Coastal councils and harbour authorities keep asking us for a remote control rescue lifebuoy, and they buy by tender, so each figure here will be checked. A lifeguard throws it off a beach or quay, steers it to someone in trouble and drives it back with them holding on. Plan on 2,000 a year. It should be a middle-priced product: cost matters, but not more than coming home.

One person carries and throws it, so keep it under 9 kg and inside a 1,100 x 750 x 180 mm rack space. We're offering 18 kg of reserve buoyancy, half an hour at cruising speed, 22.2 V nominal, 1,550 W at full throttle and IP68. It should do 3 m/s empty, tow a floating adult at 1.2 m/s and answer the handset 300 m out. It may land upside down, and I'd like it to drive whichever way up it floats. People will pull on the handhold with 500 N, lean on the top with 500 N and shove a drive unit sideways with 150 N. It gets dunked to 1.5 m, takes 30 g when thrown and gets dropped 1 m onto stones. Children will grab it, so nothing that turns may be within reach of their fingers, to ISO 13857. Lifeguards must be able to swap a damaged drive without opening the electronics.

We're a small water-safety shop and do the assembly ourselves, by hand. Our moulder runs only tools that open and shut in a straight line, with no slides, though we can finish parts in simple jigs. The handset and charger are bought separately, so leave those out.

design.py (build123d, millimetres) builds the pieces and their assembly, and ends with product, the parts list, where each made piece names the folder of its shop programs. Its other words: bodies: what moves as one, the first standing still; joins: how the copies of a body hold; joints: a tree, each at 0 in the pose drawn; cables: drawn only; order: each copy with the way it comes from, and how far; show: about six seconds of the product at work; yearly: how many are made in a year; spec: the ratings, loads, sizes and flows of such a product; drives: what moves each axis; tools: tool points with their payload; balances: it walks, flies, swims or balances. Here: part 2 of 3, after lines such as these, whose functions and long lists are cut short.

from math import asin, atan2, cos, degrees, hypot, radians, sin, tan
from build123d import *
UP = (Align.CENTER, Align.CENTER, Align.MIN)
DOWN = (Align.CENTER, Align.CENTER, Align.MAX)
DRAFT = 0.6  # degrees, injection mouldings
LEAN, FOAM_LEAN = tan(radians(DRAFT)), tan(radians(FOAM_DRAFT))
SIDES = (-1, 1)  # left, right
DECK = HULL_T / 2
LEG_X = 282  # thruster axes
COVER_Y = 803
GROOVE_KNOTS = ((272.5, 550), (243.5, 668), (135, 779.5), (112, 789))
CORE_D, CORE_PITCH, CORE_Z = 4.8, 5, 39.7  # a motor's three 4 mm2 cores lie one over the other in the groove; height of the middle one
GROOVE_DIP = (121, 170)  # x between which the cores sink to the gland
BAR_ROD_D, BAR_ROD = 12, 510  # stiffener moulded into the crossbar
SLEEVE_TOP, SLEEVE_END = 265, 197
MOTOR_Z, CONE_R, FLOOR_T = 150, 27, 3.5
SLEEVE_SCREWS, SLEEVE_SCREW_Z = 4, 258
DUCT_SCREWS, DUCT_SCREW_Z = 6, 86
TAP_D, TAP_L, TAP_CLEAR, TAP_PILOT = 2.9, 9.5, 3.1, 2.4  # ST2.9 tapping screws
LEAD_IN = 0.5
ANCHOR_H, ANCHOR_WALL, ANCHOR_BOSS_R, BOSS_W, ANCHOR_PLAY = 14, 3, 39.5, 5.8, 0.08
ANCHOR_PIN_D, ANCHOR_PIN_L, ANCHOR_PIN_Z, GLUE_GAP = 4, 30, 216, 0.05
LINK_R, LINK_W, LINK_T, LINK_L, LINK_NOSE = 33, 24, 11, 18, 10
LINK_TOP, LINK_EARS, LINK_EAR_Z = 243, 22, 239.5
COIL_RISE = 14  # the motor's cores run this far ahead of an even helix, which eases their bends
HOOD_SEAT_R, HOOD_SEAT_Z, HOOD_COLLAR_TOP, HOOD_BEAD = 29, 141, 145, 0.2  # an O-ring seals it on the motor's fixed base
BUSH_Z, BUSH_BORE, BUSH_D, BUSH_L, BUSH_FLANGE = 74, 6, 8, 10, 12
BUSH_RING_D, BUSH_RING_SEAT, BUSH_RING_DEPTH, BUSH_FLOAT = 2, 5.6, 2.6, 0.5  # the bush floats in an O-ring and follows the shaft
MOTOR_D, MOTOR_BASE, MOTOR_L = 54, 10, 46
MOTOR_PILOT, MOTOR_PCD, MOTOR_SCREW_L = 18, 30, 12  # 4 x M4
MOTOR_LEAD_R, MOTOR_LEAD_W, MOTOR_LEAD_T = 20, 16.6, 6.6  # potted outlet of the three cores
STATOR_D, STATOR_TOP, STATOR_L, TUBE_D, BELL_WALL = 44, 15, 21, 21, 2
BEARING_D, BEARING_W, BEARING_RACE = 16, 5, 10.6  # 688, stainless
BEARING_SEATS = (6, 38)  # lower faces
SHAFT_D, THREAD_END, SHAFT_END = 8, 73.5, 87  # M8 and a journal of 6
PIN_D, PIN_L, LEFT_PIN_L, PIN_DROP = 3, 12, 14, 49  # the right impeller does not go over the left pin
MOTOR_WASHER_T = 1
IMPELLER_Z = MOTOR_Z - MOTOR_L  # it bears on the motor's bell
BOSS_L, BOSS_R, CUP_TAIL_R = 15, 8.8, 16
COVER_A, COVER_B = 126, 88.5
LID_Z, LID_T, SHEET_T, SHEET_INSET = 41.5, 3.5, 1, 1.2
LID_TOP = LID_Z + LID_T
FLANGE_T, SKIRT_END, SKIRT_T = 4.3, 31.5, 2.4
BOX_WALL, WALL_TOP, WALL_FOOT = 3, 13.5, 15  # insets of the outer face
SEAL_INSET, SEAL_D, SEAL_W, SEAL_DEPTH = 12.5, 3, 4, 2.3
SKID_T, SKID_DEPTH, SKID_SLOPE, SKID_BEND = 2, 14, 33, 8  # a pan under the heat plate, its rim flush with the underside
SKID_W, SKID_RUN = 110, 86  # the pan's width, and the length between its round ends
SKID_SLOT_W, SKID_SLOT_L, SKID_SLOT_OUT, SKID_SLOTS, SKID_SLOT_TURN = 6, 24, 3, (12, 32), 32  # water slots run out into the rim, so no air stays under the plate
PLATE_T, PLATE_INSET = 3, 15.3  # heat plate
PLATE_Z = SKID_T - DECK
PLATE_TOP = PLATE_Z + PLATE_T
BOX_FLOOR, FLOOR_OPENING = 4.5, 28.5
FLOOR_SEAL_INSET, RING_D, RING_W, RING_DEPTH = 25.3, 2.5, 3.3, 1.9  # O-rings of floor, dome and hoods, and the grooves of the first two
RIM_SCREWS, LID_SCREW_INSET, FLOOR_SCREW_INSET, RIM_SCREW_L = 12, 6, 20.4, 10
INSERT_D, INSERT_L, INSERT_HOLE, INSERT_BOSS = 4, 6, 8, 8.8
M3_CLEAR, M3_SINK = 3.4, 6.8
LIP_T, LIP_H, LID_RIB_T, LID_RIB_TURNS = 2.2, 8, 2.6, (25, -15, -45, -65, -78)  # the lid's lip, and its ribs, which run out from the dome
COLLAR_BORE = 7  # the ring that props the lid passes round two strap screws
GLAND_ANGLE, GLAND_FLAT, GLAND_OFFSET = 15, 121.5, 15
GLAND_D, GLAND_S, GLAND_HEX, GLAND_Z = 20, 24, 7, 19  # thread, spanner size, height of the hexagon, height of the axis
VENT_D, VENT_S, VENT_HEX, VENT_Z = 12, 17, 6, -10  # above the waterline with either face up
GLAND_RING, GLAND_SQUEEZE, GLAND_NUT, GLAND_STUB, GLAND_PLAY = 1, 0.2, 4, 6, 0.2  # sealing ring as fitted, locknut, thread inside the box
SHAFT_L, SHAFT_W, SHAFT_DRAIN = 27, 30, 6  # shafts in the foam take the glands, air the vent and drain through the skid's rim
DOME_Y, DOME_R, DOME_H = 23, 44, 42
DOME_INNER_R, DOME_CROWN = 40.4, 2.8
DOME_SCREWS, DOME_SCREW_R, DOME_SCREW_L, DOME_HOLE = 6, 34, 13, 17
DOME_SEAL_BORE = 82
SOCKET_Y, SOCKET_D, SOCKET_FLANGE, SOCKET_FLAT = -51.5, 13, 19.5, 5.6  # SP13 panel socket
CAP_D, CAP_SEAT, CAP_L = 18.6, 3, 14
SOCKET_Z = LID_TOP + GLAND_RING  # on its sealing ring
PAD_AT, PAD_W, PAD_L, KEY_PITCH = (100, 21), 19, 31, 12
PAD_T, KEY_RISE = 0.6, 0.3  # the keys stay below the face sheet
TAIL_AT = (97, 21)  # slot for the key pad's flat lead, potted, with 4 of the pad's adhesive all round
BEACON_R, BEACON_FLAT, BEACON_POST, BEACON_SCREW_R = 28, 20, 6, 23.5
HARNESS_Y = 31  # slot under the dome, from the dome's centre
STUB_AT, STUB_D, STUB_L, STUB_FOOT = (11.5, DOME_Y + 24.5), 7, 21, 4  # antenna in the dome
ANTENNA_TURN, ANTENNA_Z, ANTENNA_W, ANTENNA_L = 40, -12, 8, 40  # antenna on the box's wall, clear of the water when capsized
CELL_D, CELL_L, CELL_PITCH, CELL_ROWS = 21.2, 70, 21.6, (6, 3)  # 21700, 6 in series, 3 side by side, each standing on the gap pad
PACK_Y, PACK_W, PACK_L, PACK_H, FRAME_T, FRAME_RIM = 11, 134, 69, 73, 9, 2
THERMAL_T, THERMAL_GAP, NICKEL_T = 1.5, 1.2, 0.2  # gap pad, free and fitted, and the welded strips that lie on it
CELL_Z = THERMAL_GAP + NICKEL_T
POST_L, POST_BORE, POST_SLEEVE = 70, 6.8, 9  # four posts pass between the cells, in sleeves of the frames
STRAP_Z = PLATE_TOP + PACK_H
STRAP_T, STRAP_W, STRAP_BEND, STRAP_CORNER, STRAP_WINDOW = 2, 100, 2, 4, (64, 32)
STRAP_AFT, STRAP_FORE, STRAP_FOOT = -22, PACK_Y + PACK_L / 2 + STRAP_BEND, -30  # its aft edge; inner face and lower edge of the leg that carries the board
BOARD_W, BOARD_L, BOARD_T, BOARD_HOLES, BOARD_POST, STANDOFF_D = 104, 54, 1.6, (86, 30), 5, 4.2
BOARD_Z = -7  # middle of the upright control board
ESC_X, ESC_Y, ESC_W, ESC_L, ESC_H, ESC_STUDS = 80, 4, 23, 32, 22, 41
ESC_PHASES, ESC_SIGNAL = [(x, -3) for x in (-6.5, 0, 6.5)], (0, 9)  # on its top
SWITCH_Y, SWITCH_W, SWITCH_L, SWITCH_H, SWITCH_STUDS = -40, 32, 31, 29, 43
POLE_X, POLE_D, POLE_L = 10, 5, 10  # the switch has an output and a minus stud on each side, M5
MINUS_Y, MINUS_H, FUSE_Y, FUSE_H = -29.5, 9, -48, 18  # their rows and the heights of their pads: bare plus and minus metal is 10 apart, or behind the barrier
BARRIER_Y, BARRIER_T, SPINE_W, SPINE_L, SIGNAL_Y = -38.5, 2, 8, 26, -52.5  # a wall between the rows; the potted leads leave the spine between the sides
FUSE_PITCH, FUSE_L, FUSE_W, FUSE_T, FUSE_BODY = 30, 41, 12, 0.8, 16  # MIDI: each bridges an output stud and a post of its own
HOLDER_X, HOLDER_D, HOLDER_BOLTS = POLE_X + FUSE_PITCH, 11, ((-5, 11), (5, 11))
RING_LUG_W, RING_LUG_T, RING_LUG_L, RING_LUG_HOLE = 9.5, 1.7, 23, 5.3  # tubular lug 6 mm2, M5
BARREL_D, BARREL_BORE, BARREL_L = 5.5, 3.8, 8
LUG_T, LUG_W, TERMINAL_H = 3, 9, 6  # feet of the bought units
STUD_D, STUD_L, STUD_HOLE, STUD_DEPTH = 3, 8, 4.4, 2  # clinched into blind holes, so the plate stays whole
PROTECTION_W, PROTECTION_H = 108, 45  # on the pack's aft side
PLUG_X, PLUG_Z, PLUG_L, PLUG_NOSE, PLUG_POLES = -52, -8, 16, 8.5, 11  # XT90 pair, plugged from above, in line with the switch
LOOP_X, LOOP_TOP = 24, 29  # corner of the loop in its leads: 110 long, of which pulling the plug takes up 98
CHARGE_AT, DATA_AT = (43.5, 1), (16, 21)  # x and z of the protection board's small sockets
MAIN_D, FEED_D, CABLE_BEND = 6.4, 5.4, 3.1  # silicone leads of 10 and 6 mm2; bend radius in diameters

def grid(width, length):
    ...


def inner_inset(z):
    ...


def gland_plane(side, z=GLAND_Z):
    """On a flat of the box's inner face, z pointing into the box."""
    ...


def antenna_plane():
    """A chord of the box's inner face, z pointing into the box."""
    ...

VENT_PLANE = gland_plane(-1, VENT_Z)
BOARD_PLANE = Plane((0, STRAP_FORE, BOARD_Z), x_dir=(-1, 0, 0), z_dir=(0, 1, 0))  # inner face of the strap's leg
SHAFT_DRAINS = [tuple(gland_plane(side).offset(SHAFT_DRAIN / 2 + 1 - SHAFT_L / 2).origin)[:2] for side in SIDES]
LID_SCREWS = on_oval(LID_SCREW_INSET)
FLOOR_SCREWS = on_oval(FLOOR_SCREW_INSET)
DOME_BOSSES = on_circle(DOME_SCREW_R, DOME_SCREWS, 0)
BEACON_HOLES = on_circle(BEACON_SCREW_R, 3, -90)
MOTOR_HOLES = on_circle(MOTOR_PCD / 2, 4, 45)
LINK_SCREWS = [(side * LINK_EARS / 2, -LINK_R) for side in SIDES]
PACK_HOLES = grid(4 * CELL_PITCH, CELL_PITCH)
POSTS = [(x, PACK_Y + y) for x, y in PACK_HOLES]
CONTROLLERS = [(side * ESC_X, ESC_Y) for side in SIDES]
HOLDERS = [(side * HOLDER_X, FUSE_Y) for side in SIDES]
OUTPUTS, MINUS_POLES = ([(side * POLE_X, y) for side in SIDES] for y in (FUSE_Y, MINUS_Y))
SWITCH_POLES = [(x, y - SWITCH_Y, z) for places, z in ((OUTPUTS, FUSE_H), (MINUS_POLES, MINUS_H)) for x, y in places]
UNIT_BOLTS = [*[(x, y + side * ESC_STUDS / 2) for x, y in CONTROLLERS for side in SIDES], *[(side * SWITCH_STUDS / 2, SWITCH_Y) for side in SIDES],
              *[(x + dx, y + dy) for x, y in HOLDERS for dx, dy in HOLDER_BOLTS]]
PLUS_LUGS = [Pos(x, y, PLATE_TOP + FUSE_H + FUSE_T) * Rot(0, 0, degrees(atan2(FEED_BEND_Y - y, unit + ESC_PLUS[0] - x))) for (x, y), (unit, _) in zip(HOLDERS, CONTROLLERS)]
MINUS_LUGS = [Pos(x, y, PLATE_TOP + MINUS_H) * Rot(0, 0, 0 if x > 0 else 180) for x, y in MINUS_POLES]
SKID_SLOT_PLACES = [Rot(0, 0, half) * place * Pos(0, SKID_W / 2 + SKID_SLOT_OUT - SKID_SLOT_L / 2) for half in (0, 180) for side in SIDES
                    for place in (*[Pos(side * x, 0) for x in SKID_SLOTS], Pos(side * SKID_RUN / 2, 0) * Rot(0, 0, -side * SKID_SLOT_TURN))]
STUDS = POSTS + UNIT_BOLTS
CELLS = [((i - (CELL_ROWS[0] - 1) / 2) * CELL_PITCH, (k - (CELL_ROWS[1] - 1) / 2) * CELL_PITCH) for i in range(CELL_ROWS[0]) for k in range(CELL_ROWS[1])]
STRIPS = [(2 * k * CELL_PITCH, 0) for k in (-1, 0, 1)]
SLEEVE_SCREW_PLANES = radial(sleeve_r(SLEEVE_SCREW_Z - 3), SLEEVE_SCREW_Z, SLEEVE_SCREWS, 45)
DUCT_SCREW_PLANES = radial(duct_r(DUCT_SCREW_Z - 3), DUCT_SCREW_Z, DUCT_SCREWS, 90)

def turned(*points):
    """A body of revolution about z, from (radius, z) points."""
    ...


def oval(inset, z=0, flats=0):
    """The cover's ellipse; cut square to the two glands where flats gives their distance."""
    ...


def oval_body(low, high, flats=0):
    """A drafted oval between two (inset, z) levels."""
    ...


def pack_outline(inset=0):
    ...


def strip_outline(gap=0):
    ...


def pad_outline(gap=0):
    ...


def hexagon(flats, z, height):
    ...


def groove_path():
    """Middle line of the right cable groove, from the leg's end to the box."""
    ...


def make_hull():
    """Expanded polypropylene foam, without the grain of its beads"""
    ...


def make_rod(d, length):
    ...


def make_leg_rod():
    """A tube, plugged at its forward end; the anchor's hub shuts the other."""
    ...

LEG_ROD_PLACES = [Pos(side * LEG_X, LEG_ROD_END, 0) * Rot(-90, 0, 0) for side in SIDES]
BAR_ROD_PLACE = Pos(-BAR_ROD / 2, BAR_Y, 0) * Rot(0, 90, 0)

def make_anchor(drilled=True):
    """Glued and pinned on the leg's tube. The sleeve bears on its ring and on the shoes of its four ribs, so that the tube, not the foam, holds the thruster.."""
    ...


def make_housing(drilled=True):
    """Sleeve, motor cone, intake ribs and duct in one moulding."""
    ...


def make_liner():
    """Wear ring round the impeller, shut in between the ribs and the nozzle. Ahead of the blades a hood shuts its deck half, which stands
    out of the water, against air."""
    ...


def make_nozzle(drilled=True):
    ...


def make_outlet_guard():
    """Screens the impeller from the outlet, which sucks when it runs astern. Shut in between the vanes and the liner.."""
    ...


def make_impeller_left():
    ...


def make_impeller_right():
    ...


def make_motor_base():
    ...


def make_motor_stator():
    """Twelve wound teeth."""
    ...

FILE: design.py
def make_motor_rotor():
    """Bell with fourteen magnets, and the shaft with its retaining collar."""
    r, shaft, race, (upper, lower) = MOTOR_D / 2, SHAFT_D / 2, BEARING_RACE / 2 - 0.3, BEARING_SEATS
    journal, top = BUSH_BORE / 2 - 0.03, BEARING_W - upper
    with BuildPart() as rotor:
        add(turned((0, -SHAFT_END), (journal - LEAD_IN, -SHAFT_END), (journal, LEAD_IN - SHAFT_END), (journal, -THREAD_END), (shaft - 0.7, -THREAD_END), (shaft, 0.7 - THREAD_END),
                   (shaft, -MOTOR_L), (r - 1.5, -MOTOR_L), (r, 1.5 - MOTOR_L), (r, -MOTOR_BASE - 1), (r - BELL_WALL, -MOTOR_BASE - 1), (r - BELL_WALL, 4 - MOTOR_L),
                   (race, 4 - MOTOR_L), (race, -lower), (shaft, -lower), (shaft, top), (race, top), (race, top + 1.5), (0, top + 1.5)))
        with BuildSketch(Plane.XY.offset(-STATOR_TOP)):
            Circle(r - 1)
            Circle(STATOR_D / 2 + 0.5, mode=Mode.SUBTRACT)
            with PolarLocations(r - 2, 14):
                Rectangle(8, 2, mode=Mode.SUBTRACT)
        extrude(amount=-STATOR_L)
        with Locations((0, 0, -MOTOR_L)), PolarLocations(17, 6):  # water passes through the bell
            Cylinder(4, 4, align=UP, mode=Mode.SUBTRACT)
        with Locations((0, 0, -PIN_DROP)):
            Cylinder(PIN_D / 2, 2 * SHAFT_D, rotation=(0, 90, 0), mode=Mode.SUBTRACT)
    return rotor.part


def make_ring(outer, bore, height, align=UP):
    """Washers, flat seals, inserts, clinch standoffs and bearing rings."""
    with BuildPart() as ring:
        Cylinder(outer / 2, height, align=align)
        Cylinder(bore / 2, height, align=align, mode=Mode.SUBTRACT)
    return ring.part


def make_bush():
    bore, r = BUSH_BORE / 2 + 0.03, BUSH_D / 2
    return turned((bore, 1 - BUSH_L), (r - 0.3, 1 - BUSH_L), (r, 1.5 - BUSH_L), (r, 0), (BUSH_FLANGE / 2, 0), (BUSH_FLANGE / 2, 1), (bore + LEAD_IN, 1), (bore, 1 - LEAD_IN))


# ---------------------------------------------------------------- box and cover

BOX_HOLES = [*[(gland_plane(side), GLAND_D + GLAND_PLAY) for side in SIDES], (VENT_PLANE, VENT_D + GLAND_PLAY)]


def make_box(drilled=True):
    """Oval well, open at both ends."""
    under, floor_top = LID_Z - FLANGE_T, PLATE_TOP + BOX_FLOOR
    with BuildPart() as box:
        add(oval_body((0.15, SKIRT_END), (0, LID_Z)))
        add(oval_body((SKIRT_T - 0.1, SKIRT_END), (SKIRT_T, under)), mode=Mode.SUBTRACT)
        add(oval_body((WALL_FOOT, PLATE_TOP), (WALL_TOP, under), GLAND_FLAT))
        add(oval_body((inner_inset(floor_top), floor_top), (inner_inset(LID_Z), LID_Z), GLAND_FLAT), mode=Mode.SUBTRACT)
        add(oval_body((FLOOR_OPENING, PLATE_TOP), (FLOOR_OPENING - 0.1, floor_top)), mode=Mode.SUBTRACT)
        with BuildSketch(Plane.XY.offset(PLATE_TOP)):  # groove for the floor's seal, inboard of the screws
            add(oval(FLOOR_SEAL_INSET - RING_W / 2))
            add(oval(FLOOR_SEAL_INSET + RING_W / 2), mode=Mode.SUBTRACT)
        extrude(amount=RING_DEPTH, mode=Mode.SUBTRACT)

        boss = INSERT_BOSS / 2
        with Locations((0, 0, SKIRT_END)), Locations(*LID_SCREWS):
            Cone(boss - 0.1, boss, under - SKIRT_END, align=UP)
        with Locations((0, 0, floor_top)), Locations(*FLOOR_SCREWS):
            Cone(boss, boss - 0.1, PLATE_TOP + INSERT_HOLE + 2 - floor_top, align=UP)
        with Locations((0, 0, LID_Z)), Locations(*LID_SCREWS):
            Cone(INSERT_D / 2 - 0.05, INSERT_D / 2 + 0.02, INSERT_HOLE, align=DOWN, mode=Mode.SUBTRACT)
        with Locations((0, 0, PLATE_TOP)), Locations(*FLOOR_SCREWS):
            Cone(INSERT_D / 2 + 0.02, INSERT_D / 2 - 0.05, INSERT_HOLE, align=UP, mode=Mode.SUBTRACT)

        with BuildSketch(Plane.XY.offset(LID_Z)):  # groove for the lid's seal
            add(oval(SEAL_INSET - SEAL_W / 2))
            add(oval(SEAL_INSET + SEAL_W / 2), mode=Mode.SUBTRACT)
        extrude(amount=-SEAL_DEPTH, mode=Mode.SUBTRACT)
        if drilled:
            for plane, d in BOX_HOLES:
                with Locations(plane):
                    Cylinder(d / 2, 3 * BOX_WALL, mode=Mode.SUBTRACT)
    return box.part


def make_lid():
    lip, seal, foot = inner_inset(LID_Z) + 0.25, (DOME_SEAL_BORE + RING_D) / 2, STRAP_Z + STRAP_T - LID_Z
    half, band = LID_RIB_T / 2, RING_W / 2 + 1.5
    with BuildPart() as lid:
        add(oval_body((0, 0), (0.1, LID_T)))
        add(oval_body((lip + 0.3, -LIP_H), (lip, 0), GLAND_FLAT))  # locating lip
        add(oval_body((lip + LIP_T - 0.1, -LIP_H), (lip + LIP_T, 0), GLAND_FLAT), mode=Mode.SUBTRACT)
        with BuildPart(mode=Mode.PRIVATE) as ribs:
            with BuildSketch():
                with Locations((0, DOME_Y)), Locations(*[Rot(0, 0, t) for turn in LID_RIB_TURNS for t in (turn, 180 - turn)]), Locations((seal, 0)):
                    Rectangle(COVER_A, LID_RIB_T, align=(Align.MIN, Align.CENTER))
            extrude(amount=0.5 - LIP_H, taper=1)
            add(oval_body((lip + 1, -LIP_H), (lip + 1, 0), GLAND_FLAT), mode=Mode.INTERSECT)
        add(ribs.part)
        with Locations((0, DOME_Y)):  # the wall keeps its thickness under the dome's groove, and a ring props it on the battery strap
            add(turned((seal - band - 1.5, 0), (seal - band, -RING_DEPTH), (seal - half, -RING_DEPTH), (seal - half + 0.2, foot), (seal + half - 0.2, foot),
                       (seal + half, -RING_DEPTH), (seal + band, -RING_DEPTH), (seal + band + 1.5, 0)))
        with Locations(*[(x, y, foot) for x, y in POSTS if abs(hypot(x, y - DOME_Y) - seal) < 4]):  # collars carry it round two strap screws
            Cone(COLLAR_BORE / 2 + LIP_T - 0.2, COLLAR_BORE / 2 + LIP_T, -foot, align=UP)
            Cone(COLLAR_BORE / 2, COLLAR_BORE / 2 - 0.15, -foot - RING_DEPTH, align=UP, mode=Mode.SUBTRACT)
        with Locations((0, 0, LID_T)), Locations(*LID_SCREWS):  # under the face sheet
            CounterSinkHole(M3_CLEAR / 2, M3_SINK / 2, LID_T, 90)

        with Locations((0, DOME_Y, LID_T)):  # under the dome
            with Locations(*BEACON_HOLES):
                Cone(2.7, 2.5, BEACON_POST, align=UP)
                with Locations((0, 0, -1)):
                    Cylinder(0.9, BEACON_POST + 1, align=UP, mode=Mode.SUBTRACT)
            with Locations(*DOME_BOSSES):
                Cylinder(TAP_CLEAR / 2, LID_T, align=DOWN, mode=Mode.SUBTRACT)
        with BuildSketch(Plane.XY.offset(LID_T)):
            with Locations((0, DOME_Y)):
                Circle(seal + RING_W / 2)
                Circle(seal - RING_W / 2, mode=Mode.SUBTRACT)
        extrude(amount=-RING_DEPTH, mode=Mode.SUBTRACT)
        fillet(lid.edges(Select.LAST).group_by(Axis.Z)[0], 0.4)

        with BuildSketch():
            with Locations((0, SOCKET_Y)):  # SP13 cut-out, with its flat
                Circle(SOCKET_D / 2 + 0.1)
                with Locations((0, -SOCKET_FLAT - 0.1)):
                    Rectangle(SOCKET_D, 3, align=(Align.CENTER, Align.MAX), mode=Mode.SUBTRACT)
            with Locations((0, DOME_Y + HARNESS_Y)):
                SlotOverall(17, 8)
            with Locations(TAIL_AT):
                SlotOverall(6.4, 2.4)
            with Locations(STUB_AT):
                Circle(STUB_FOOT / 2 + GLUE_GAP)
        extrude(amount=LID_T, taper=-DRAFT, mode=Mode.SUBTRACT)
    return lid.part


def make_face_sheet():
    """Self-adhesive black sheet that hides the lid's screws; it is peeled off and renewed when the box is opened."""
    with BuildPart() as sheet:
        with BuildSketch():
            add(oval(SHEET_INSET))
            with Locations((0, DOME_Y)):
                Circle(DOME_R + 0.2, mode=Mode.SUBTRACT)
            with Locations((0, SOCKET_Y)):
                Circle(SOCKET_FLANGE / 2 + 0.25, mode=Mode.SUBTRACT)
            with Locations(PAD_AT):
                add(pad_outline(0.25), mode=Mode.SUBTRACT)
        extrude(amount=SHEET_T)
    return sheet.part


def make_dome():
    with BuildPart() as dome:
        with Locations((0, 0, DOME_H - DOME_R)):
            Sphere(DOME_R)
        split(bisect_by=Plane.XY)
        with Locations((0, 0, DOME_H - DOME_CROWN - DOME_INNER_R)):
            Sphere(DOME_INNER_R, mode=Mode.SUBTRACT)
        with BuildPart(mode=Mode.PRIVATE) as bosses:
            with Locations(*DOME_BOSSES):
                Cone(BOSS_W / 2, BOSS_W / 2 + DOME_H * LEAN, DOME_H, align=UP)
            with Locations((0, 0, DOME_H - DOME_R)):
                Sphere(DOME_R - 1, mode=Mode.INTERSECT)
        add(bosses.part)
        with Locations(*DOME_BOSSES):
            Cone(TAP_PILOT / 2 + 0.05, TAP_PILOT / 2 - 0.12, DOME_HOLE, align=UP, mode=Mode.SUBTRACT)
    return dome.part


def make_oval_seal(inset, cord):
    """An O-ring as it lies in its oval groove."""
    with BuildPart() as seal:
        for start in (0, 180):
            with BuildLine(mode=Mode.PRIVATE) as run:
                arc = EllipticalCenterArc((0, 0), COVER_A - inset, COVER_B - inset, start_angle=start, arc_size=180)
            with BuildSketch(Plane(arc @ 0, z_dir=arc % 0)):
                Circle(cord / 2)
            sweep(path=run.wire())
    return seal.part


def make_o_ring(bore, cord):
    with BuildPart() as seal:
        Torus((bore + cord) / 2, cord / 2)
    return seal.part


def make_heat_plate():
    """Floor of the box, wetted from below through the skid's slots."""
    with BuildPart() as plate:
        extrude(oval(PLATE_INSET), amount=PLATE_T)
        with Locations(*FLOOR_SCREWS):
            Cylinder(M3_CLEAR / 2, PLATE_T, align=UP, mode=Mode.SUBTRACT)
        with Locations((0, 0, PLATE_T)), Locations(*STUDS):  # concealed-head studs M3
            Cylinder(STUD_HOLE / 2, STUD_DEPTH, align=DOWN, mode=Mode.SUBTRACT)
    return plate.part


def skid_form(rise, top):
    """All that lies between z = top and a face of the skid: the outer (rise 0) or the inner (rise SKID_T)."""
    lean = tan(radians(SKID_SLOPE / 2))
    lip = SKID_W / 2 - (SKID_BEND + rise) * lean
    foot = lip - SKID_DEPTH / tan(radians(SKID_SLOPE))
    with BuildSketch(Plane.YZ.offset(SKID_RUN / 2)) as section:
        Polygon((0, rise - SKID_DEPTH), (foot, rise - SKID_DEPTH), (lip, rise), (COVER_A, rise), (COVER_A, top), (0, top), align=None)
        fillet(section.vertices().sort_by_distance((foot, rise - SKID_DEPTH, 0))[0], SKID_BEND + SKID_T - rise)
        fillet(section.vertices().sort_by_distance((lip, rise, 0))[0], SKID_BEND + rise)
    with BuildPart() as form:
        extrude(section.sketch, amount=-SKID_RUN)
        revolve(section.sketch, axis=Axis((SKID_RUN / 2, 0, 0), (0, 0, -1)), revolution_arc=180)
        add(form.part.rotate(Axis.Z, 180))
    return form.part

def make_skid():
    """A pressed pan that keeps stones off the heat plate under the cells, and takes about 50 J as it dents through its depth;
    a drop of 1 m puts about 40 J into the bow. z = 0 is the hull's underside.."""
    with BuildPart() as skid:
        extrude(oval(0, -SKID_DEPTH - 1), amount=SKID_DEPTH + SKID_T + 2)
        add(skid_form(0, 2 * SKID_T), mode=Mode.INTERSECT)
        add(skid_form(SKID_T, 3 * SKID_T), mode=Mode.SUBTRACT)
        with BuildSketch(Plane.XY.offset(SKID_T)):
            with Locations(*SKID_SLOT_PLACES):
                SlotOverall(SKID_SLOT_L, SKID_SLOT_W, rotation=90)
            with Locations(*FLOOR_SCREWS):
                Circle(M3_CLEAR / 2)
            with Locations(*SHAFT_DRAINS):
                Circle(SHAFT_DRAIN / 2)
        extrude(amount=-SKID_DEPTH - SKID_T, mode=Mode.SUBTRACT)
    return skid.part


def make_strap():
    """Clamps the pack's frames to the heat plate."""
    foot, leg = STRAP_FOOT - STRAP_Z, Pos(0, 0, -STRAP_Z) * BOARD_PLANE.location
    with BuildPart() as strap:
        with BuildSketch(Plane.YZ) as section:
            Polygon((STRAP_AFT, 0), (STRAP_FORE, 0), (STRAP_FORE, foot), (STRAP_FORE + STRAP_T, foot), (STRAP_FORE + STRAP_T, STRAP_T), (STRAP_AFT, STRAP_T), align=None)
            fillet(section.vertices().group_by(Axis.Y)[1].sort_by(Axis.X)[-1], STRAP_BEND)
            fillet(section.vertices().group_by(Axis.Y)[-1].sort_by(Axis.X)[-1], STRAP_BEND + STRAP_T)
        extrude(amount=STRAP_W / 2, both=True)
        fillet(strap.edges().filter_by(Axis.Z).group_by(Axis.Y)[0] + strap.edges().filter_by(Axis.Y).group_by(Axis.Z)[0], STRAP_CORNER)
        with Locations(*POSTS):
            Cylinder(M3_CLEAR / 2, STRAP_T, align=UP, mode=Mode.SUBTRACT)
        with BuildSketch(leg):
            RectangleRounded(*STRAP_WINDOW, STRAP_CORNER)
            with Locations(*grid(*BOARD_HOLES)):
                Circle(STANDOFF_D / 2)
        extrude(amount=STRAP_T, mode=Mode.SUBTRACT)
    return strap.part


def make_thermal_pad():
    with BuildPart() as pad:
        with BuildSketch():
            add(pack_outline(FRAME_RIM + 0.7))
            with Locations(*PACK_HOLES):
                Circle(POST_SLEEVE / 2 + 0.5, mode=Mode.SUBTRACT)
        extrude(amount=THERMAL_T)
    return pad.part


def make_control_board():
    with BuildPart() as board:
        with BuildSketch():
            RectangleRounded(BOARD_W, BOARD_L, 3)
            with Locations(*grid(*BOARD_HOLES)):
                Circle(1.6, mode=Mode.SUBTRACT)
        extrude(amount=BOARD_T)
    return board.part


def make_beacon_board():
    """Satellite receiver, compass and flashing lamps under the dome."""
    with BuildPart() as board:
        with BuildSketch():
            Circle(BEACON_R)
            with Locations((0, BEACON_FLAT)):
                Rectangle(2 * BEACON_R, BEACON_R, align=(Align.CENTER, Align.MIN), mode=Mode.SUBTRACT)
            with Locations(*BEACON_HOLES):
                Circle(1.1, mode=Mode.SUBTRACT)
        extrude(amount=BOARD_T)
    return board.part


# ---------------------------------------------------------------- bought electrics

def make_cell():
    with BuildPart() as cell:
        Cylinder(CELL_D / 2, CELL_L, align=UP)
        fillet(cell.edges().filter_by(GeomType.CIRCLE), 0.8)
    return cell.part


def make_cell_strip():
    """Welded under two groups of three cells; it carries their heat into the gap pad."""
    with BuildPart() as strip:
        with BuildSketch():
            add(strip_outline())
            with GridLocations(0, CELL_PITCH, 1, 2):
                Circle(POST_SLEEVE / 2 + 0.5, mode=Mode.SUBTRACT)
        extrude(amount=NICKEL_T)
    return strip.part


def make_cell_frame(head):
    """Head or foot frame of the pack, z = 0 on the heat plate. Their sleeves meet and take the strap's force;
    the head covers the upper strips, the foot leaves the lower ones open to the gap pad."""
    with BuildPart() as frame:
        with Locations((0, 0, PACK_H - FRAME_T if head else 0)):
            add(extrude(pack_outline(), amount=FRAME_T, mode=Mode.PRIVATE))
        if head:  # an apron shields the cells from the protection board and the switch's terminals
            with Locations((0, -PACK_L / 2, PACK_H)):
                Box(PROTECTION_W, FRAME_RIM, PACK_H - FRAME_T - 0.5, align=(Align.CENTER, Align.MIN, Align.MAX))
        else:
            extrude(pack_outline(FRAME_RIM), amount=THERMAL_GAP, mode=Mode.SUBTRACT)
            with BuildSketch(), Locations(*STRIPS):
                add(strip_outline(0.1))
            extrude(amount=CELL_Z, mode=Mode.SUBTRACT)
        with Locations((0, 0, CELL_Z)), Locations(*CELLS):
            Cylinder(CELL_D / 2, CELL_L, align=UP, mode=Mode.SUBTRACT)
        with Locations((0, 0, PACK_H / 2)), Locations(*PACK_HOLES):
            Cylinder(POST_SLEEVE / 2, PACK_H / 2, align=UP if head else DOWN)
            Cylinder(POST_BORE / 2, PACK_H, mode=Mode.SUBTRACT)
    return frame.part


def plug_section(inset=0):
    """XT90; two cut corners key it."""
    with BuildSketch() as section:
        Rectangle(10 - 2 * inset, 21 - 2 * inset)
        chamfer(vertices().group_by(Axis.Y)[0], 3 - inset / 2)
    return section.sketch


def make_protection_board():
    """On the head frame's apron, with its heat spreader, XT90 socket, charging socket and data socket; origin at the cover's centre."""
    face, aft = PACK_Y - PACK_L / 2, (Align.CENTER, Align.MAX, Align.CENTER)
    with BuildPart() as board:
        with Locations((0, face, STRAP_Z - 2 - PROTECTION_H / 2)):
            Box(PROTECTION_W, BOARD_T, PROTECTION_H, align=aft)
        with Locations((0, face, 0)):
            Box(42, 5, 22, align=aft)
        with Locations((PLUG_X, face, PLUG_Z)):
            Box(12, face - SWITCH_Y + 11.5, PLUG_NOSE + 2.5, align=(Align.CENTER, Align.MAX, Align.MAX))
        with BuildSketch(Plane.XY.offset(PLUG_Z)), Locations((PLUG_X, SWITCH_Y)):
            add(plug_section(1))
        extrude(amount=-PLUG_NOSE - 0.5, mode=Mode.SUBTRACT)
        with Locations(*[(x, face, z) for x, z in (CHARGE_AT, DATA_AT)]):
            Box(11, 7, 8, align=aft)
    return board.part


def make_battery_plug():
    """On the main switch's leads; z = 0 is the mouth of the pack's socket."""
    with BuildPart() as plug:
        extrude(plug_section(0.98), amount=-PLUG_NOSE)
        chamfer(plug.edges().group_by(Axis.Z)[0], LEAD_IN)
        extrude(plug_section(), amount=PLUG_L)
    return plug.part


def link_section(inset=0):
    """Of a motor's plug and socket; one square corner keys them."""
    with BuildSketch() as section:
        Rectangle(LINK_T - 2 * inset, LINK_W - 2 * inset)
        fillet(vertices().sort_by_distance((LINK_T, LINK_W, 0))[1:], LINK_T / 2 - 1 - inset)
    return section.sketch


def make_motor_socket():
    """Potted on the cores that come down the leg; z = 0 is its mouth."""
    ear = LINK_EAR_Z - LINK_TOP + LINK_L
    with BuildPart() as socket:
        extrude(link_section(), amount=LINK_L)
        with BuildSketch(Plane.XY.offset(ear)):
            SlotCenterToCenter(LINK_EARS, 7)
            with Locations(*[(x, 0) for x, _ in LINK_SCREWS]):
                Circle(TAP_CLEAR / 2, mode=Mode.SUBTRACT)
        extrude(amount=-LUG_T)
        extrude(link_section(1.5), amount=LINK_NOSE + 0.5, mode=Mode.SUBTRACT)
    return socket.part


def make_motor_plug():
    """The motor's crimped contacts click into it once its cores have passed the cone's floor."""
    with BuildPart() as plug:
        extrude(link_section(1.48), amount=LINK_NOSE)
        chamfer(plug.edges().group_by(Axis.Z)[-1], LEAD_IN)
        extrude(link_section(), amount=-LINK_L)
    return plug.part


def make_potted_unit(width, length, height, bolts, turn):
    """A potted case on a base with two feet."""
    with BuildPart() as unit:
        with BuildSketch():
            SlotCenterToCenter(bolts, LUG_W, rotation=turn)
            with PolarLocations(bolts / 2, 2, turn):
                Circle(M3_CLEAR / 2, mode=Mode.SUBTRACT)
        extrude(amount=LUG_T)
        with BuildSketch():
            RectangleRounded(width, length, 2)
        extrude(amount=height)
    return unit.part


def make_speed_controller():
    """Insulated phase and signal sockets on top; plus and minus are leads, potted into its aft end."""
    with BuildPart() as controller:
        add(make_potted_unit(ESC_W, ESC_L, ESC_H, ESC_STUDS, 90))
        for places, d in ((ESC_PHASES, 4.5), ([ESC_SIGNAL], 5)):
            with Locations((0, 0, ESC_H)), Locations(*places):
                Cylinder(d / 2, TERMINAL_H, align=UP)
    return controller.part


def make_main_switch():
    """Each stud stands in a corner of its own, between barrier and spine; the battery and signal leads are potted into the spine."""
    aft = (Align.CENTER, Align.MIN, Align.MIN)
    with BuildPart() as switch:
        add(make_potted_unit(SWITCH_W, SWITCH_L, MINUS_H, SWITCH_STUDS, 0))
        with Locations((0, -SWITCH_L / 2, 0)):
            Box(SPINE_W, SPINE_L, SWITCH_H, align=aft)
            Box(SWITCH_W, BARRIER_Y - SWITCH_Y + SWITCH_L / 2, FUSE_H, align=aft)
        with Locations((0, BARRIER_Y - SWITCH_Y, 0)):
            Box(SWITCH_W, BARRIER_T, SWITCH_H, align=UP)
        with Locations(*SWITCH_POLES):
            Cylinder(POLE_D / 2, POLE_L, align=UP)
    return switch.part


def make_fuse_holder():
    """An insulated post for the fuse's outer end and the controller's plus lug."""
    with BuildPart() as holder:
        with BuildSketch():
            Polygon((-LUG_W / 2, 0), (LUG_W / 2, 0), *HOLDER_BOLTS[::-1], align=None)
            with Locations((0, HOLDER_BOLTS[0][1])):
                SlotCenterToCenter(2 * HOLDER_BOLTS[1][0], LUG_W)
            with Locations(*HOLDER_BOLTS):
                Circle(M3_CLEAR / 2, mode=Mode.SUBTRACT)
        extrude(amount=LUG_T)
        Cylinder(HOLDER_D / 2, FUSE_H, align=UP)
        Cylinder(POLE_D / 2, FUSE_H + POLE_L, align=UP)
    return holder.part


def make_fuse():
    with BuildPart() as fuse:
        with BuildSketch():
            RectangleRounded(FUSE_L, FUSE_W, 2)
            with GridLocations(FUSE_PITCH, 0, 2, 1):
                Circle(POLE_D / 2 + 0.25, mode=Mode.SUBTRACT)
        extrude(amount=FUSE_T)
        Box(FUSE_BODY, FUSE_W, TERMINAL_H, align=UP)
    return fuse.part


def make_ring_lug():
    """Its palm lies on z = 0, and the lead leaves along +x."""
    palm, end = RING_LUG_W / 2, RING_LUG_L - RING_LUG_W / 2
    with BuildPart() as lug:
        with BuildSketch():
            Circle(palm)
            Rectangle(palm + 0.1, RING_LUG_W, align=(Align.MIN, Align.CENTER))
            Circle(RING_LUG_HOLE / 2, mode=Mode.SUBTRACT)
        extrude(amount=RING_LUG_T)
        with BuildSketch(Plane.YZ.offset(palm)), Locations((0, RING_LUG_T / 2)):  # the flat palm opens into the barrel
            RectangleRounded(RING_LUG_W, RING_LUG_T, 0.2 * RING_LUG_T)
        with BuildSketch(Plane.YZ.offset(end - BARREL_L)), Locations((0, BARREL_D / 2)):
            RectangleRounded(BARREL_D, BARREL_D, BARREL_D / 2 - 0.02)
        loft()
        with BuildSketch(Plane.YZ.offset(end - BARREL_L)), Locations((0, BARREL_D / 2)):
            Circle(BARREL_D / 2)
            Circle(BARREL_BORE / 2, mode=Mode.SUBTRACT)
        extrude(amount=BARREL_L)
    return lug.part


def make_key_pad():
    with BuildPart() as pad:
        extrude(pad_outline(), amount=PAD_T)
        with Locations(*[(0, side * KEY_PITCH / 2, PAD_T) for side in SIDES]):
            Cone(4, 2.8, KEY_RISE, align=UP)
    return pad.part


def make_socket():
    """z = 0 lies on its sealing ring."""
    r = SOCKET_D / 2
    with BuildPart() as socket:
        add(turned((0, -14), (r - 1, -14), (r, -13), (r, 0), (SOCKET_FLANGE / 2, 0), (SOCKET_FLANGE / 2, CAP_SEAT), (r, CAP_SEAT), (r, CAP_SEAT + 10),
                   (r - 1.5, CAP_SEAT + 10), (r - 1.5, CAP_SEAT + 6), (0, CAP_SEAT + 6)))
        with Locations((0, -SOCKET_FLAT, 0)):
            Box(SOCKET_D, 3, 15, align=(Align.CENTER, Align.MAX, Align.MAX), mode=Mode.SUBTRACT)
        with Locations((-2.2, 0, -14), (2.2, 0, -14)):  # solder cups
            Cylinder(1, 3, align=DOWN)
    return socket.part


def make_socket_cap():
    r = CAP_D / 2
    with BuildPart() as cap:
        add(turned((SOCKET_D / 2, 0), (r, 0), (r, CAP_L - 1), (r - 1, CAP_L), (1.6, CAP_L), (1.6, CAP_L + 1.5), (2.6, CAP_L + 1.5), (2.6, CAP_L + 2.5), (2, CAP_L + 3),
                   (0, CAP_L + 3), (0, CAP_L - 2.5), (SOCKET_D / 2, CAP_L - 2.5)))
        with PolarLocations(r + 0.5, 18):  # grip flutes
            Cylinder(0.9, CAP_L - 4, align=UP, mode=Mode.SUBTRACT)
    return cap.part


def make_antenna():
    with BuildPart() as antenna:
        Box(ANTENNA_W, ANTENNA_L, 0.5, align=UP)
    return antenna.part


def make_dome_antenna():
    with BuildPart() as antenna:
        Cylinder(STUB_D / 2, STUB_L, align=UP)
        fillet(antenna.edges().sort_by(Axis.Z)[-1], STUB_D / 3)
        Cylinder(STUB_FOOT / 2, LID_T, align=DOWN)
    return antenna.part


def wall_fitting(d, flats, height):
    """A hexagon outside the box and a thread through its wall; z = 0 is the wall's inner face."""
    seat = -BOX_WALL - GLAND_RING
    with BuildPart() as fitting:
        add(hexagon(flats, seat - height, height))
        add(turned((0, seat), (d / 2, seat), (d / 2, GLAND_STUB - 0.7), (d / 2 - 0.7, GLAND_STUB), (0, GLAND_STUB)))
    return fitting.part


def make_gland_body():
    """The three cores are potted into it."""
    with BuildPart() as body:
        add(wall_fitting(GLAND_D, GLAND_S, GLAND_HEX))
        with GridLocations(0, CORE_PITCH, 1, 3):
            Cylinder(CORE_D / 2, 4 * GLAND_HEX, mode=Mode.SUBTRACT)
    return body.part


def make_vent():
    """Air passes the membrane at the end of its bore and leaves by six ports."""
    ports = -BOX_WALL - GLAND_RING - VENT_HEX / 2
    with BuildPart() as vent:
        add(wall_fitting(VENT_D, VENT_S, VENT_HEX))
        with Locations((0, 0, GLAND_STUB)):
            Cylinder(VENT_D / 3, GLAND_STUB - ports - 1.5, align=DOWN, mode=Mode.SUBTRACT)
        with Locations((0, 0, ports)), PolarLocations(VENT_S / 2, 6, 30):
            Box(6, 4, 1.5, mode=Mode.SUBTRACT)
    return vent.part


def make_flat_seal(outer, bore):
    """At its free thickness, about the middle of its gap."""
    return make_ring(outer, bore, GLAND_RING + GLAND_SQUEEZE, Align.CENTER)


# ---------------------------------------------------------------- fasteners

def make_pan_screw(d, length, head, height, point=0):
    """Cross-recessed pan head; with a point it cuts its own thread."""
    tip = [(0.3, -length), (d / 2, point - length)] if point else [(0.38 * d, -length), (d / 2, 0.12 * d - length)]
    with BuildPart() as screw:
        add(turned((0, -length), *tip, (d / 2, 0), (head / 2, 0), (head / 2, height), (0, height)))
        fillet(screw.edges().filter_by(GeomType.CIRCLE).sort_by(Axis.Z)[-1], 0.55 * height)
        with Locations((0, 0, height)), PolarLocations(0, 2, 0, 180):
            Box(0.55 * head, 0.13 * head, 0.6 * height, align=DOWN, mode=Mode.SUBTRACT)
    return screw.part


def make_socket_screw(profile, key, top, depth):
    with BuildPart() as screw:
        add(turned(*profile))
        with BuildSketch(Plane.XY.offset(top)):
            RegularPolygon(key / 2, 6, major_radius=False)
        extrude(amount=-depth, mode=Mode.SUBTRACT)
    return screw.part


def make_rim_screw():
    return make_socket_screw([(0, -RIM_SCREW_L), (1.2, -RIM_SCREW_L), (1.5, 0.3 - RIM_SCREW_L), (1.5, -1.86), (3.36, 0), (0, 0)], 2, 0, 1.3)


def make_floor_screw():
    return make_socket_screw([(0, -RIM_SCREW_L), (1.15, -RIM_SCREW_L), (1.5, 0.36 - RIM_SCREW_L), (1.5, 0), (2.85, 0), (2.85, 0.25), (2.6, 0.66), (2, 1.25), (1.25, 1.65), (0, 1.65)], 2, 1.65, 1.05)


def make_motor_screw():
    return make_socket_screw([(0, -MOTOR_SCREW_L), (1.55, -MOTOR_SCREW_L), (2, 0.48 - MOTOR_SCREW_L), (2, 0), (3.5, 0), (3.5, 3.6), (3.15, 4), (0, 4)], 3, 4, 2.2)


def make_nut(d, flats, height, collar=0):
    """With a collar, a nylon-insert nut."""
    with BuildPart() as nut:
        add(hexagon(flats, 0, height))
        if collar:
            with Locations((0, 0, height)):
                Cone(0.47 * flats, 0.4 * flats, collar, align=UP)
        Cylinder(d / 2, height + collar, align=UP, mode=Mode.SUBTRACT)
    return nut.part


def make_post():
    with BuildPart() as post:
        add(hexagon(5.5, 0, POST_L))
        with Locations((0, 0, 0), (0, 0, POST_L - 10)):
            Cylinder(1.5, 10, align=UP, mode=Mode.SUBTRACT)
    return post.part


def make_stud():
    """As clinched, without the undercut that the plate flows into"""
    head, r = STUD_HOLE / 2 + 0.02, STUD_D / 2
    return turned((0, 0.2 - STUD_DEPTH), (head, 0.2 - STUD_DEPTH), (head, 0), (r, 0), (r, STUD_L - 0.3), (r - 0.3, STUD_L), (0, STUD_L))


def make_pin(d, length):
    with BuildPart() as pin:
        Cylinder(d / 2, length, align=UP)
        chamfer(pin.edges().filter_by(GeomType.CIRCLE), 0.3)
    return pin.part


# ---------------------------------------------------------------- assembly

FLAT = Rot(90, 0, 0)  # stands the hull up
BOW = FLAT * Pos(0, COVER_Y, 0)
PODS = [Pos(side * LEG_X, 0, 0) for side in SIDES]
MOTORS = [pod * Pos(0, 0, MOTOR_Z) for pod in PODS]
GLANDS = [BOW * gland_plane(side).location for side in SIDES]
VENT = BOW * VENT_PLANE.location
UNDER_HEXAGON = Pos(0, 0, -BOX_WALL - GLAND_RING / 2)
PACK = BOW * Pos(0, PACK_Y, PLATE_TOP)
BOARD = BOW * BOARD_PLANE.location
OVER = Rot(180, 0, 0)
ACROSS = Rot(0, 90, 0)


def in_bow(places, z, y=0):
    return [BOW * Pos(px, py + y, z) for px, py in places]


if __name__ == "__main__":
    housing, liner, nozzle, anchor = make_housing(), make_liner(), make_nozzle(), make_anchor()
    outlet_guard, bush, bush_ring, hood_seal = make_outlet_guard(), make_bush(), make_o_ring(BUSH_D, BUSH_RING_D), make_o_ring(MOTOR_D, RING_D)
    motor_base, motor_stator, motor_rotor = make_motor_base(), make_motor_stator(), make_motor_rotor()
    outer_ring, inner_ring = make_ring(BEARING_D, BEARING_RACE + 0.2, BEARING_W), make_ring(BEARING_RACE, SHAFT_D, BEARING_W)
    motor_screw, motor_washer = make_motor_screw(), make_ring(12, 4.3, MOTOR_WASHER_T)
    anchor_pin, motor_socket, motor_plug = make_pin(ANCHOR_PIN_D, ANCHOR_PIN_L), make_motor_socket(), make_motor_plug()
    impeller_washer, impeller_nut = make_ring(16, 8.4, 1.6), make_nut(SHAFT_D, 13, 6.8, 2.4)
    pod_screw, dome_screw = (make_pan_screw(TAP_D, length, 5.5, 2.4, 2.3) for length in (TAP_L, DOME_SCREW_L))
    beacon_screw = make_pan_screw(2.2, 6.5, 4.2, 1.8, 1.75)
    strap_screw, board_screw = (make_pan_screw(3, length, 5.6, 2.4) for length in (12, 5))
    leg_rod, rim_screw, floor_screw, insert = make_leg_rod(), make_rim_screw(), make_floor_screw(), make_ring(INSERT_D, 3, INSERT_L, DOWN)
    stud, stud_nut, standoff = make_stud(), make_nut(3, 5.5, 2.4, 1.6), make_ring(STANDOFF_D, 3, BOARD_POST)
    gland, gland_seal, gland_nut = make_gland_body(), make_flat_seal(GLAND_S, GLAND_D), make_nut(GLAND_D, GLAND_S, GLAND_NUT)
    fuse_holder, fuse, ring_lug, pole_nut = make_fuse_holder(), make_fuse(), make_ring_lug(), make_nut(POLE_D, 8, 4.7, 1.5)
    post, cell, strip, controller = make_post(), make_cell(), make_cell_strip(), make_speed_controller()

    assembly = Compound(children=[
        FLAT * make_hull(),  # Hull-1
        *[FLAT * place * leg_rod for place in LEG_ROD_PLACES],  # Leg rod
        FLAT * BAR_ROD_PLACE * make_rod(BAR_ROD_D, BAR_ROD),  # Crossbar rod-1
        *[pod * anchor for pod in PODS],  # Anchor
        *[pod * Pos(-ANCHOR_PIN_L / 2, 0, ANCHOR_PIN_Z) * ACROSS * anchor_pin for pod in PODS],  # Anchor pin
        *[pod * Pos(0, -LINK_R, LINK_TOP - LINK_L) * motor_socket for pod in PODS],  # Motor socket
        *[pod * Pos(x, y, LINK_EAR_Z - LUG_T) * OVER * pod_screw for pod in PODS for x, y in LINK_SCREWS],  # Socket screw
        *[pod * Pos(0, -LINK_R, LINK_TOP - LINK_L) * motor_plug for pod in PODS],  # Motor plug
        *[pod * housing for pod in PODS],  # Thruster housing
        *[pod * liner for pod in PODS],  # Duct liner
        *[pod * Pos(0, 0, HOOD_SEAT_Z + RING_D / 2) * hood_seal for pod in PODS],  # Hood seal
        *[pod * nozzle for pod in PODS],  # Nozzle
        *[pod * outlet_guard for pod in PODS],  # Outlet guard
        *[pod * Pos(0, 0, BUSH_Z - BUSH_RING_DEPTH / 2) * bush_ring for pod in PODS],  # Bush ring
        *[pod * Pos(0, 0, BUSH_Z) * bush for pod in PODS],  # Tail bush
        *[pod * plane.location * pod_screw for pod in PODS for plane in SLEEVE_SCREW_PLANES],  # Sleeve screw
        *[pod * plane.location * pod_screw for pod in PODS for plane in DUCT_SCREW_PLANES],  # Nozzle screw
        *[motor * motor_base for motor in MOTORS],  # Motor base
        *[motor * motor_stator for motor in MOTORS],  # Motor stator
        *[motor * motor_rotor for motor in MOTORS],  # Motor rotor
        *[motor * Pos(0, 0, -seat) * outer_ring for motor in MOTORS for seat in BEARING_SEATS],  # Motor bearing outer ring
        *[motor * Pos(0, 0, -seat) * inner_ring for motor in MOTORS for seat in BEARING_SEATS],  # Motor bearing inner ring
        *[motor * Pos(x, y, FLOOR_T) * motor_washer for motor in MOTORS for x, y in MOTOR_HOLES],  # Motor washer
        *[motor * Pos(x, y, FLOOR_T + MOTOR_WASHER_T) * motor_screw for motor in MOTORS for x, y in MOTOR_HOLES],  # Motor screw
        MOTORS[0] * Pos(-LEFT_PIN_L / 2, 0, -PIN_DROP) * ACROSS * make_pin(PIN_D, LEFT_PIN_L),  # Left drive pin-1
        MOTORS[1] * Pos(-PIN_L / 2, 0, -PIN_DROP) * ACROSS * make_pin(PIN_D, PIN_L),  # Right drive pin-1
        PODS[0] * Pos(0, 0, IMPELLER_Z) * make_impeller_left(),  # Left impeller-1
        PODS[1] * Pos(0, 0, IMPELLER_Z) * make_impeller_right(),  # Right impeller-1
        *[pod * Pos(0, 0, IMPELLER_Z - BOSS_L) * OVER * impeller_washer for pod in PODS],  # Impeller washer
        *[pod * Pos(0, 0, IMPELLER_Z - BOSS_L - 1.6) * OVER * impeller_nut for pod in PODS],  # Impeller nut

        BOW * make_box(),  # Box-1
        *[place * insert for place in in_bow(LID_SCREWS, LID_Z)],  # Lid insert
        *[place * OVER * insert for place in in_bow(FLOOR_SCREWS, PLATE_TOP)],  # Floor insert
        *[place * gland for place in GLANDS],  # Gland body
        *[place * UNDER_HEXAGON * gland_seal for place in GLANDS],  # Gland seal
        *[place * gland_nut for place in GLANDS],  # Gland locknut
        VENT * make_vent(),  # Vent-1
        VENT * UNDER_HEXAGON * make_flat_seal(VENT_S, VENT_D),  # Vent seal-1
        VENT * make_nut(VENT_D, VENT_S, GLAND_NUT),  # Vent locknut-1
        BOW * antenna_plane().location * make_antenna(),  # Radio antenna-1
        BOW * Pos(0, 0, PLATE_TOP + RING_DEPTH / 2) * make_oval_seal(FLOOR_SEAL_INSET, RING_D),  # Floor seal-1
        BOW * Pos(0, 0, PLATE_Z) * make_heat_plate(),  # Heat plate-1
        BOW * Pos(0, 0, -DECK) * make_skid(),  # Skid-1
        *[place * OVER * floor_screw for place in in_bow(FLOOR_SCREWS, -DECK)],  # Floor screw
        *[place * stud for place in in_bow(STUDS, PLATE_TOP)],  # Stud
        *[place * post for place in in_bow(POSTS, PLATE_TOP)],  # Post
        *[place * controller for place in in_bow(CONTROLLERS, PLATE_TOP)],  # Speed controller
        BOW * Pos(0, SWITCH_Y, PLATE_TOP) * make_main_switch(),  # Main switch-1
        *[place * fuse_holder for place in in_bow(HOLDERS, PLATE_TOP)],  # Fuse holder
        *[BOW * Pos(side * (POLE_X + FUSE_PITCH / 2), FUSE_Y, PLATE_TOP + FUSE_H) * fuse for side in SIDES],  # Fuse
        *[BOW * place * ring_lug for place in PLUS_LUGS],  # Plus lug
        *[BOW * place * ring_lug for place in MINUS_LUGS],  # Minus lug
        *[place * pole_nut for place in in_bow(OUTPUTS, PLATE_TOP + FUSE_H + FUSE_T) + in_bow(HOLDERS, PLATE_TOP + FUSE_H + FUSE_T + RING_LUG_T)],  # Fuse nut
        *[place * pole_nut for place in in_bow(MINUS_POLES, PLATE_TOP + MINUS_H + RING_LUG_T)],  # Minus nut
        *[place * stud_nut for place in in_bow(UNIT_BOLTS, PLATE_TOP + LUG_T)],  # Stud nut
        PACK * make_thermal_pad(),  # Thermal pad-1
        *[PACK * Pos(x, y, CELL_Z) * cell for x, y in CELLS],  # Battery cell
        *[PACK * Pos(x, y, THERMAL_GAP) * strip for x, y in STRIPS],  # Battery strip
        PACK * make_cell_frame(head=True),  # Battery frame-1
        PACK * make_cell_frame(head=False),  # Battery foot frame-1
        BOW * make_protection_board(),  # Battery protection board-1
        BOW * Pos(PLUG_X, SWITCH_Y, PLUG_Z) * make_battery_plug(),  # Battery plug-1
        BOW * Pos(0, 0, STRAP_Z) * make_strap(),  # Battery strap-1
        *[place * strap_screw for place in in_bow(POSTS, STRAP_Z + STRAP_T)],  # Strap screw
        *[BOARD * Pos(x, y, 0) * standoff for x, y in grid(*BOARD_HOLES)],  # Board standoff
        BOARD * Pos(0, 0, BOARD_POST) * make_control_board(),  # Control board-1
        *[BOARD * Pos(x, y, BOARD_POST + BOARD_T) * board_screw for x, y in grid(*BOARD_HOLES)],  # Board screw

        BOW * Pos(0, 0, LID_Z - SEAL_DEPTH / 2) * make_oval_seal(SEAL_INSET, SEAL_D),  # Lid seal-1

        BOW * Pos(0, 0, LID_Z) * make_lid(),  # Lid-1
        *[place * rim_screw for place in in_bow(LID_SCREWS, LID_TOP - 0.04)],  # Lid screw
        BOW * Pos(0, DOME_Y, LID_TOP + BEACON_POST) * make_beacon_board(),  # Beacon board-1
        *[place * beacon_screw for place in in_bow(BEACON_HOLES, LID_TOP + BEACON_POST + BOARD_T, DOME_Y)],  # Beacon screw
        BOW * Pos(0, DOME_Y, LID_TOP - RING_DEPTH / 2) * make_o_ring(DOME_SEAL_BORE, RING_D),  # Dome seal-1
        BOW * Pos(0, DOME_Y, LID_TOP) * make_dome(),  # Dome-1
        *[place * OVER * dome_screw for place in in_bow(DOME_BOSSES, LID_Z, DOME_Y)],  # Dome screw
        BOW * Pos(*STUB_AT, LID_TOP) * make_dome_antenna(),  # Dome antenna-1
        BOW * Pos(0, SOCKET_Y, SOCKET_Z) * make_socket(),  # Charging socket-1
        BOW * Pos(0, SOCKET_Y, SOCKET_Z - GLAND_RING / 2) * make_flat_seal(SOCKET_FLANGE - 0.5, SOCKET_D),  # Socket seal-1
        BOW * Pos(0, SOCKET_Y, LID_Z) * OVER * make_nut(SOCKET_D, 17, 3),  # Socket nut-1
        BOW * Pos(0, SOCKET_Y, SOCKET_Z + CAP_SEAT) * make_socket_cap(),  # Socket cap-1
        BOW * Pos(*PAD_AT, LID_TOP) * make_key_pad(),  # Key pad-1
        BOW * Pos(0, 0, LID_TOP) * make_face_sheet(),  # Face sheet-1
    ])


# ---------------------------------------------------------------- product

def copies(name, first, last=None):
    return [f"{name}-{k}" for k in (range(first, last + 1) if last else range(1, first + 1))]


def share(name, each, k):
    """The copies that belong to thruster k."""
    return copies(name, each * (k - 1) + 1, each * k)


def thread(male, d, pitch, start, end):
    return {"male": male, "d": d, "pitch": pitch, "from": list(start), "to": list(end)}


def put(names, way, travel):
    return {"put": [names] if isinstance(names, str) else names, "from": list(way), "travel": travel}


FRONT, BACK, AHEAD, ASTERN = (0, -1, 0), (0, 1, 0), (0, 0, 1), (0, 0, -1)
HANDS = ("Left", "Right")
RED = "#d80f1e plastic"
MOTOR = "flooded brushless outrunner motor 5446, 205 KV, 24 V 35 A 850 W, IP68, shaft 8 with cross hole, M8 and journal to order"
BATTERY = "lithium-ion battery pack 6S3P of high-rate 21700 cells, 22.2 V 15 Ah, with 100 A protection board and fuse link, thermistor and current outputs, fused charging port"
SOCKET = "sealed charging socket SP13, 2 pins, 13 A, IP68, with sealing ring, nut and screw cap"
GLAND = "potted cable gland M20 x 1.5 for three cores, anodised aluminium, IP68, with sealing ring and locknut"
BREATHER = "pressure-equalising vent M12 x 1.5, ePTFE membrane, IP68, relieves outward at 0.3 bar, with sealing ring and locknut"
RING_LUG = {"bought": "bare ring terminal 6 mm2, M5", "material": "copper, tinned", "finish": "tin", "grams": 2.2}
STAINLESS = {"material": "stainless steel 316", "finish": "stainless steel"}


def motor_parts(k):
    return [f"Motor base-{k}", f"Motor stator-{k}", f"Motor rotor-{k}", *share("Motor bearing outer ring", 2, k), *share("Motor bearing inner ring", 2, k)]


def thruster_steps(k):
    """Thruster k is built aside; it is plugged in as it is offered to its leg, and slides over the anchor."""
    hand = HANDS[k - 1]
    return [
        {"group": f"drive {k}", "steps": [
            {"put": motor_parts(k)},
            put(f"{hand} drive pin-1", (1, 0, 0), 40),
            put(f"{hand} impeller-1", ASTERN, 75),
            put(f"Impeller washer-{k}", ASTERN, 30),
            put(f"Impeller nut-{k}", ASTERN, 30),
            put(f"Duct liner-{k}", AHEAD, 65),
            put(f"Hood seal-{k}", AHEAD, 20)]},
        {"group": f"nozzle {k}", "steps": [{"put": [f"Nozzle-{k}"]}, put(f"Bush ring-{k}", AHEAD, 30), put(f"Tail bush-{k}", AHEAD, 35), put(f"Outlet guard-{k}", AHEAD, 25)]},
        {"group": f"thruster {k}", "steps": [
            {"put": [f"Thruster housing-{k}"]},
            put(f"@drive {k}", ASTERN, 90),
            put(share("Motor washer", 4, k), AHEAD, 120),
            put(share("Motor screw", 4, k), AHEAD, 130),
            put(f"@nozzle {k}", ASTERN, 40),
            *[put(name, plane.z_dir, 15) for name, plane in zip(share("Nozzle screw", DUCT_SCREWS, k), DUCT_SCREW_PLANES)]]},
        put(f"Motor socket-{k}", ASTERN, 50),
        put(share("Socket screw", 2, k), ASTERN, 50),
        put(f"Motor plug-{k}", ASTERN, 35),
        put(f"@thruster {k}", ASTERN, 80),
        *[put(name, plane.z_dir, 15) for name, plane in zip(share("Sleeve screw", SLEEVE_SCREWS, k), SLEEVE_SCREW_PLANES)]]


def fitting_steps(place, body, seal, nut):
    """A gland or the vent goes through the box's wall from outside."""
    inward = place.z_axis.direction
    return [put([body, seal], -inward, 25), {"put": [nut], "path": [list(8 * inward), [0, -90, 0]]}]


def cable(d, finish, points):
    """From (point, direction) pairs in the assembly."""
    return {"d": d, "finish": finish, "through": [["hull", [round(v, 2) for v in at], [round(v, 3) for v in way.normalized()]] for at, way in points]}


def from_bow(x, y, z):
    return Vector(x, -z, COVER_Y + y)


def lead(d, colour, *corners):
    """A lead in the bow: straight runs between its rounded corners."""
    marks = [from_bow(*corner) for corner in corners]
    ways = [(b - a).normalized() for a, b in zip(marks, marks[1:])]
    points = [(marks[0], ways[0])]
    for corner, before, after in zip(marks[1:], ways, ways[1:]):
        back = CABLE_BEND * d * tan(radians(before.get_angle(after)) / 2)
        points += [(corner - before * back, before), (corner + after * back, after)]
    return cable(d, f"{colour} rubber", [*points, (marks[-1], ways[-1])])


def ease(t):
    t = min(max(t, 0), 1)
    return t * t * (3 - 2 * t)


def three_cores(middle, across, stations):
    """Side by side along the curve middle(t); across(t, heading) is the direction of their row."""
    step = 1e-4 * (stations[-1] - stations[0])
    core = lambda t, k: middle(t) + across(t, (middle(t + step) - middle(t - step)).normalized()).normalized() * (k * CORE_PITCH)
    return [cable(CORE_D, "#7a2014 rubber", [(core(t, k), core(t + step, k) - core(t - step, k)) for t in stations]) for k in (-1, 0, 1)]


def leg_cores(side):
    """From the gland up into the groove, and down the leg to the motor's socket."""
    path, gland = groove_path(), gland_plane(1).offset(-BOX_WALL - GLAND_RING - GLAND_HEX).origin
    start, end = path.length - hypot(gland.X - GROOVE_KNOTS[-1][0], gland.Y + COVER_Y - GROOVE_KNOTS[-1][1]), LINK_TOP - (path @ 0).Y

    def middle(run):
        at = path.position_at(max(run, 0) / path.length) + Vector(0, min(run, 0), 0)
        rise = (CORE_Z - GLAND_Z) * ease((at.X - GROOVE_DIP[0]) / (GROOVE_DIP[1] - GROOVE_DIP[0]))
        sink = (CORE_Z - LINK_R) * ease((SLEEVE_TOP + 5 - at.Y) / (SLEEVE_TOP + 4 - LINK_TOP))
        return Vector(side * at.X, sink - rise - GLAND_Z, at.Y)

    stations = [*[start - run for run in range(0, 70, 8)], *range(int(start) - 84, 40, -20), *range(28, 0, -6), end]
    return three_cores(middle, lambda _, heading: Vector(FRONT) - heading * heading.dot(Vector(FRONT)), stations)


def motor_cores(side):
    """From the motor to its plug, coiled once in the cone: the slack lets the sleeve come clear of the plug."""
    low, high = MOTOR_Z + FLOOR_T, LINK_TOP - 2 * LINK_L
    turn = lambda t: radians(360 * t * t * (3 - 2 * t) - 90)
    outward = lambda t: Vector(cos(turn(t)), sin(turn(t)), 0)

    def middle(t):
        z = low + (high - low) * t + COIL_RISE * sin(radians(360 * t))
        return Vector(side * LEG_X, 0, z) + outward(t) * (MOTOR_LEAD_R + (LINK_R - MOTOR_LEAD_R) * ease((t - 0.2) / 0.8))

    def across(t, heading):
        sideways, twist = heading.cross(outward(t)).normalized(), radians(90 * ease((t - 0.3) / 0.7))
        return sideways * cos(twist) + sideways.cross(heading) * sin(twist)

    return three_cores(middle, across, [k / 20 for k in range(21)])


ESC_TOP, ESC_AFT, SWITCH_TOP = PLATE_TOP + ESC_H + TERMINAL_H, ESC_Y - ESC_L / 2, PLATE_TOP + SWITCH_H
BOARD_FACE, BOARD_TOP = STRAP_FORE + BOARD_POST + BOARD_T, BOARD_Z + BOARD_L / 2
PORT_Y, PROTECTION_FACE = BOARD_FACE + 2, PACK_Y - PACK_L / 2 - 7
KEY_RUN, THROTTLE_RUN, PACK_RUN, LOW_RUN, HIGH_RUN = 23.5, 27, 30, 31, 38  # heights of the leads over the board's edge, and of the lid's loops over the strap


def to_port(port, z):
    """The last corners of a lead: along the control board's upper edge at height z, and down into a socket."""
    return (-(BOARD_W / 2 + 2) * port / abs(port), PORT_Y, z), (-port, PORT_Y, z), (-port, PORT_Y, BOARD_TOP)


def main_lead(colour, side):
    """Plus and minus rise side by side from the main switch and loop over into the pack's plug."""
    y = SWITCH_Y + side * PLUG_POLES / 2
    return lead(MAIN_D, colour, (0, y, SWITCH_TOP), (0, y, SWITCH_TOP + 7.5), (LOOP_X, y, LOOP_TOP), (PLUG_X, y, LOOP_TOP), (PLUG_X, y, PLUG_Z + PLUG_L))


def feed_lead(colour, lug, x, height, bend_y):
    """From a lug's barrel, round one bend, into a speed controller's aft end."""
    mouth = (lug * Pos(RING_LUG_L - RING_LUG_W / 2, 0, BARREL_D / 2)).position
    return lead(FEED_D, colour, mouth, (x, bend_y, mouth.Z), (x, ESC_AFT, PLATE_TOP + height))
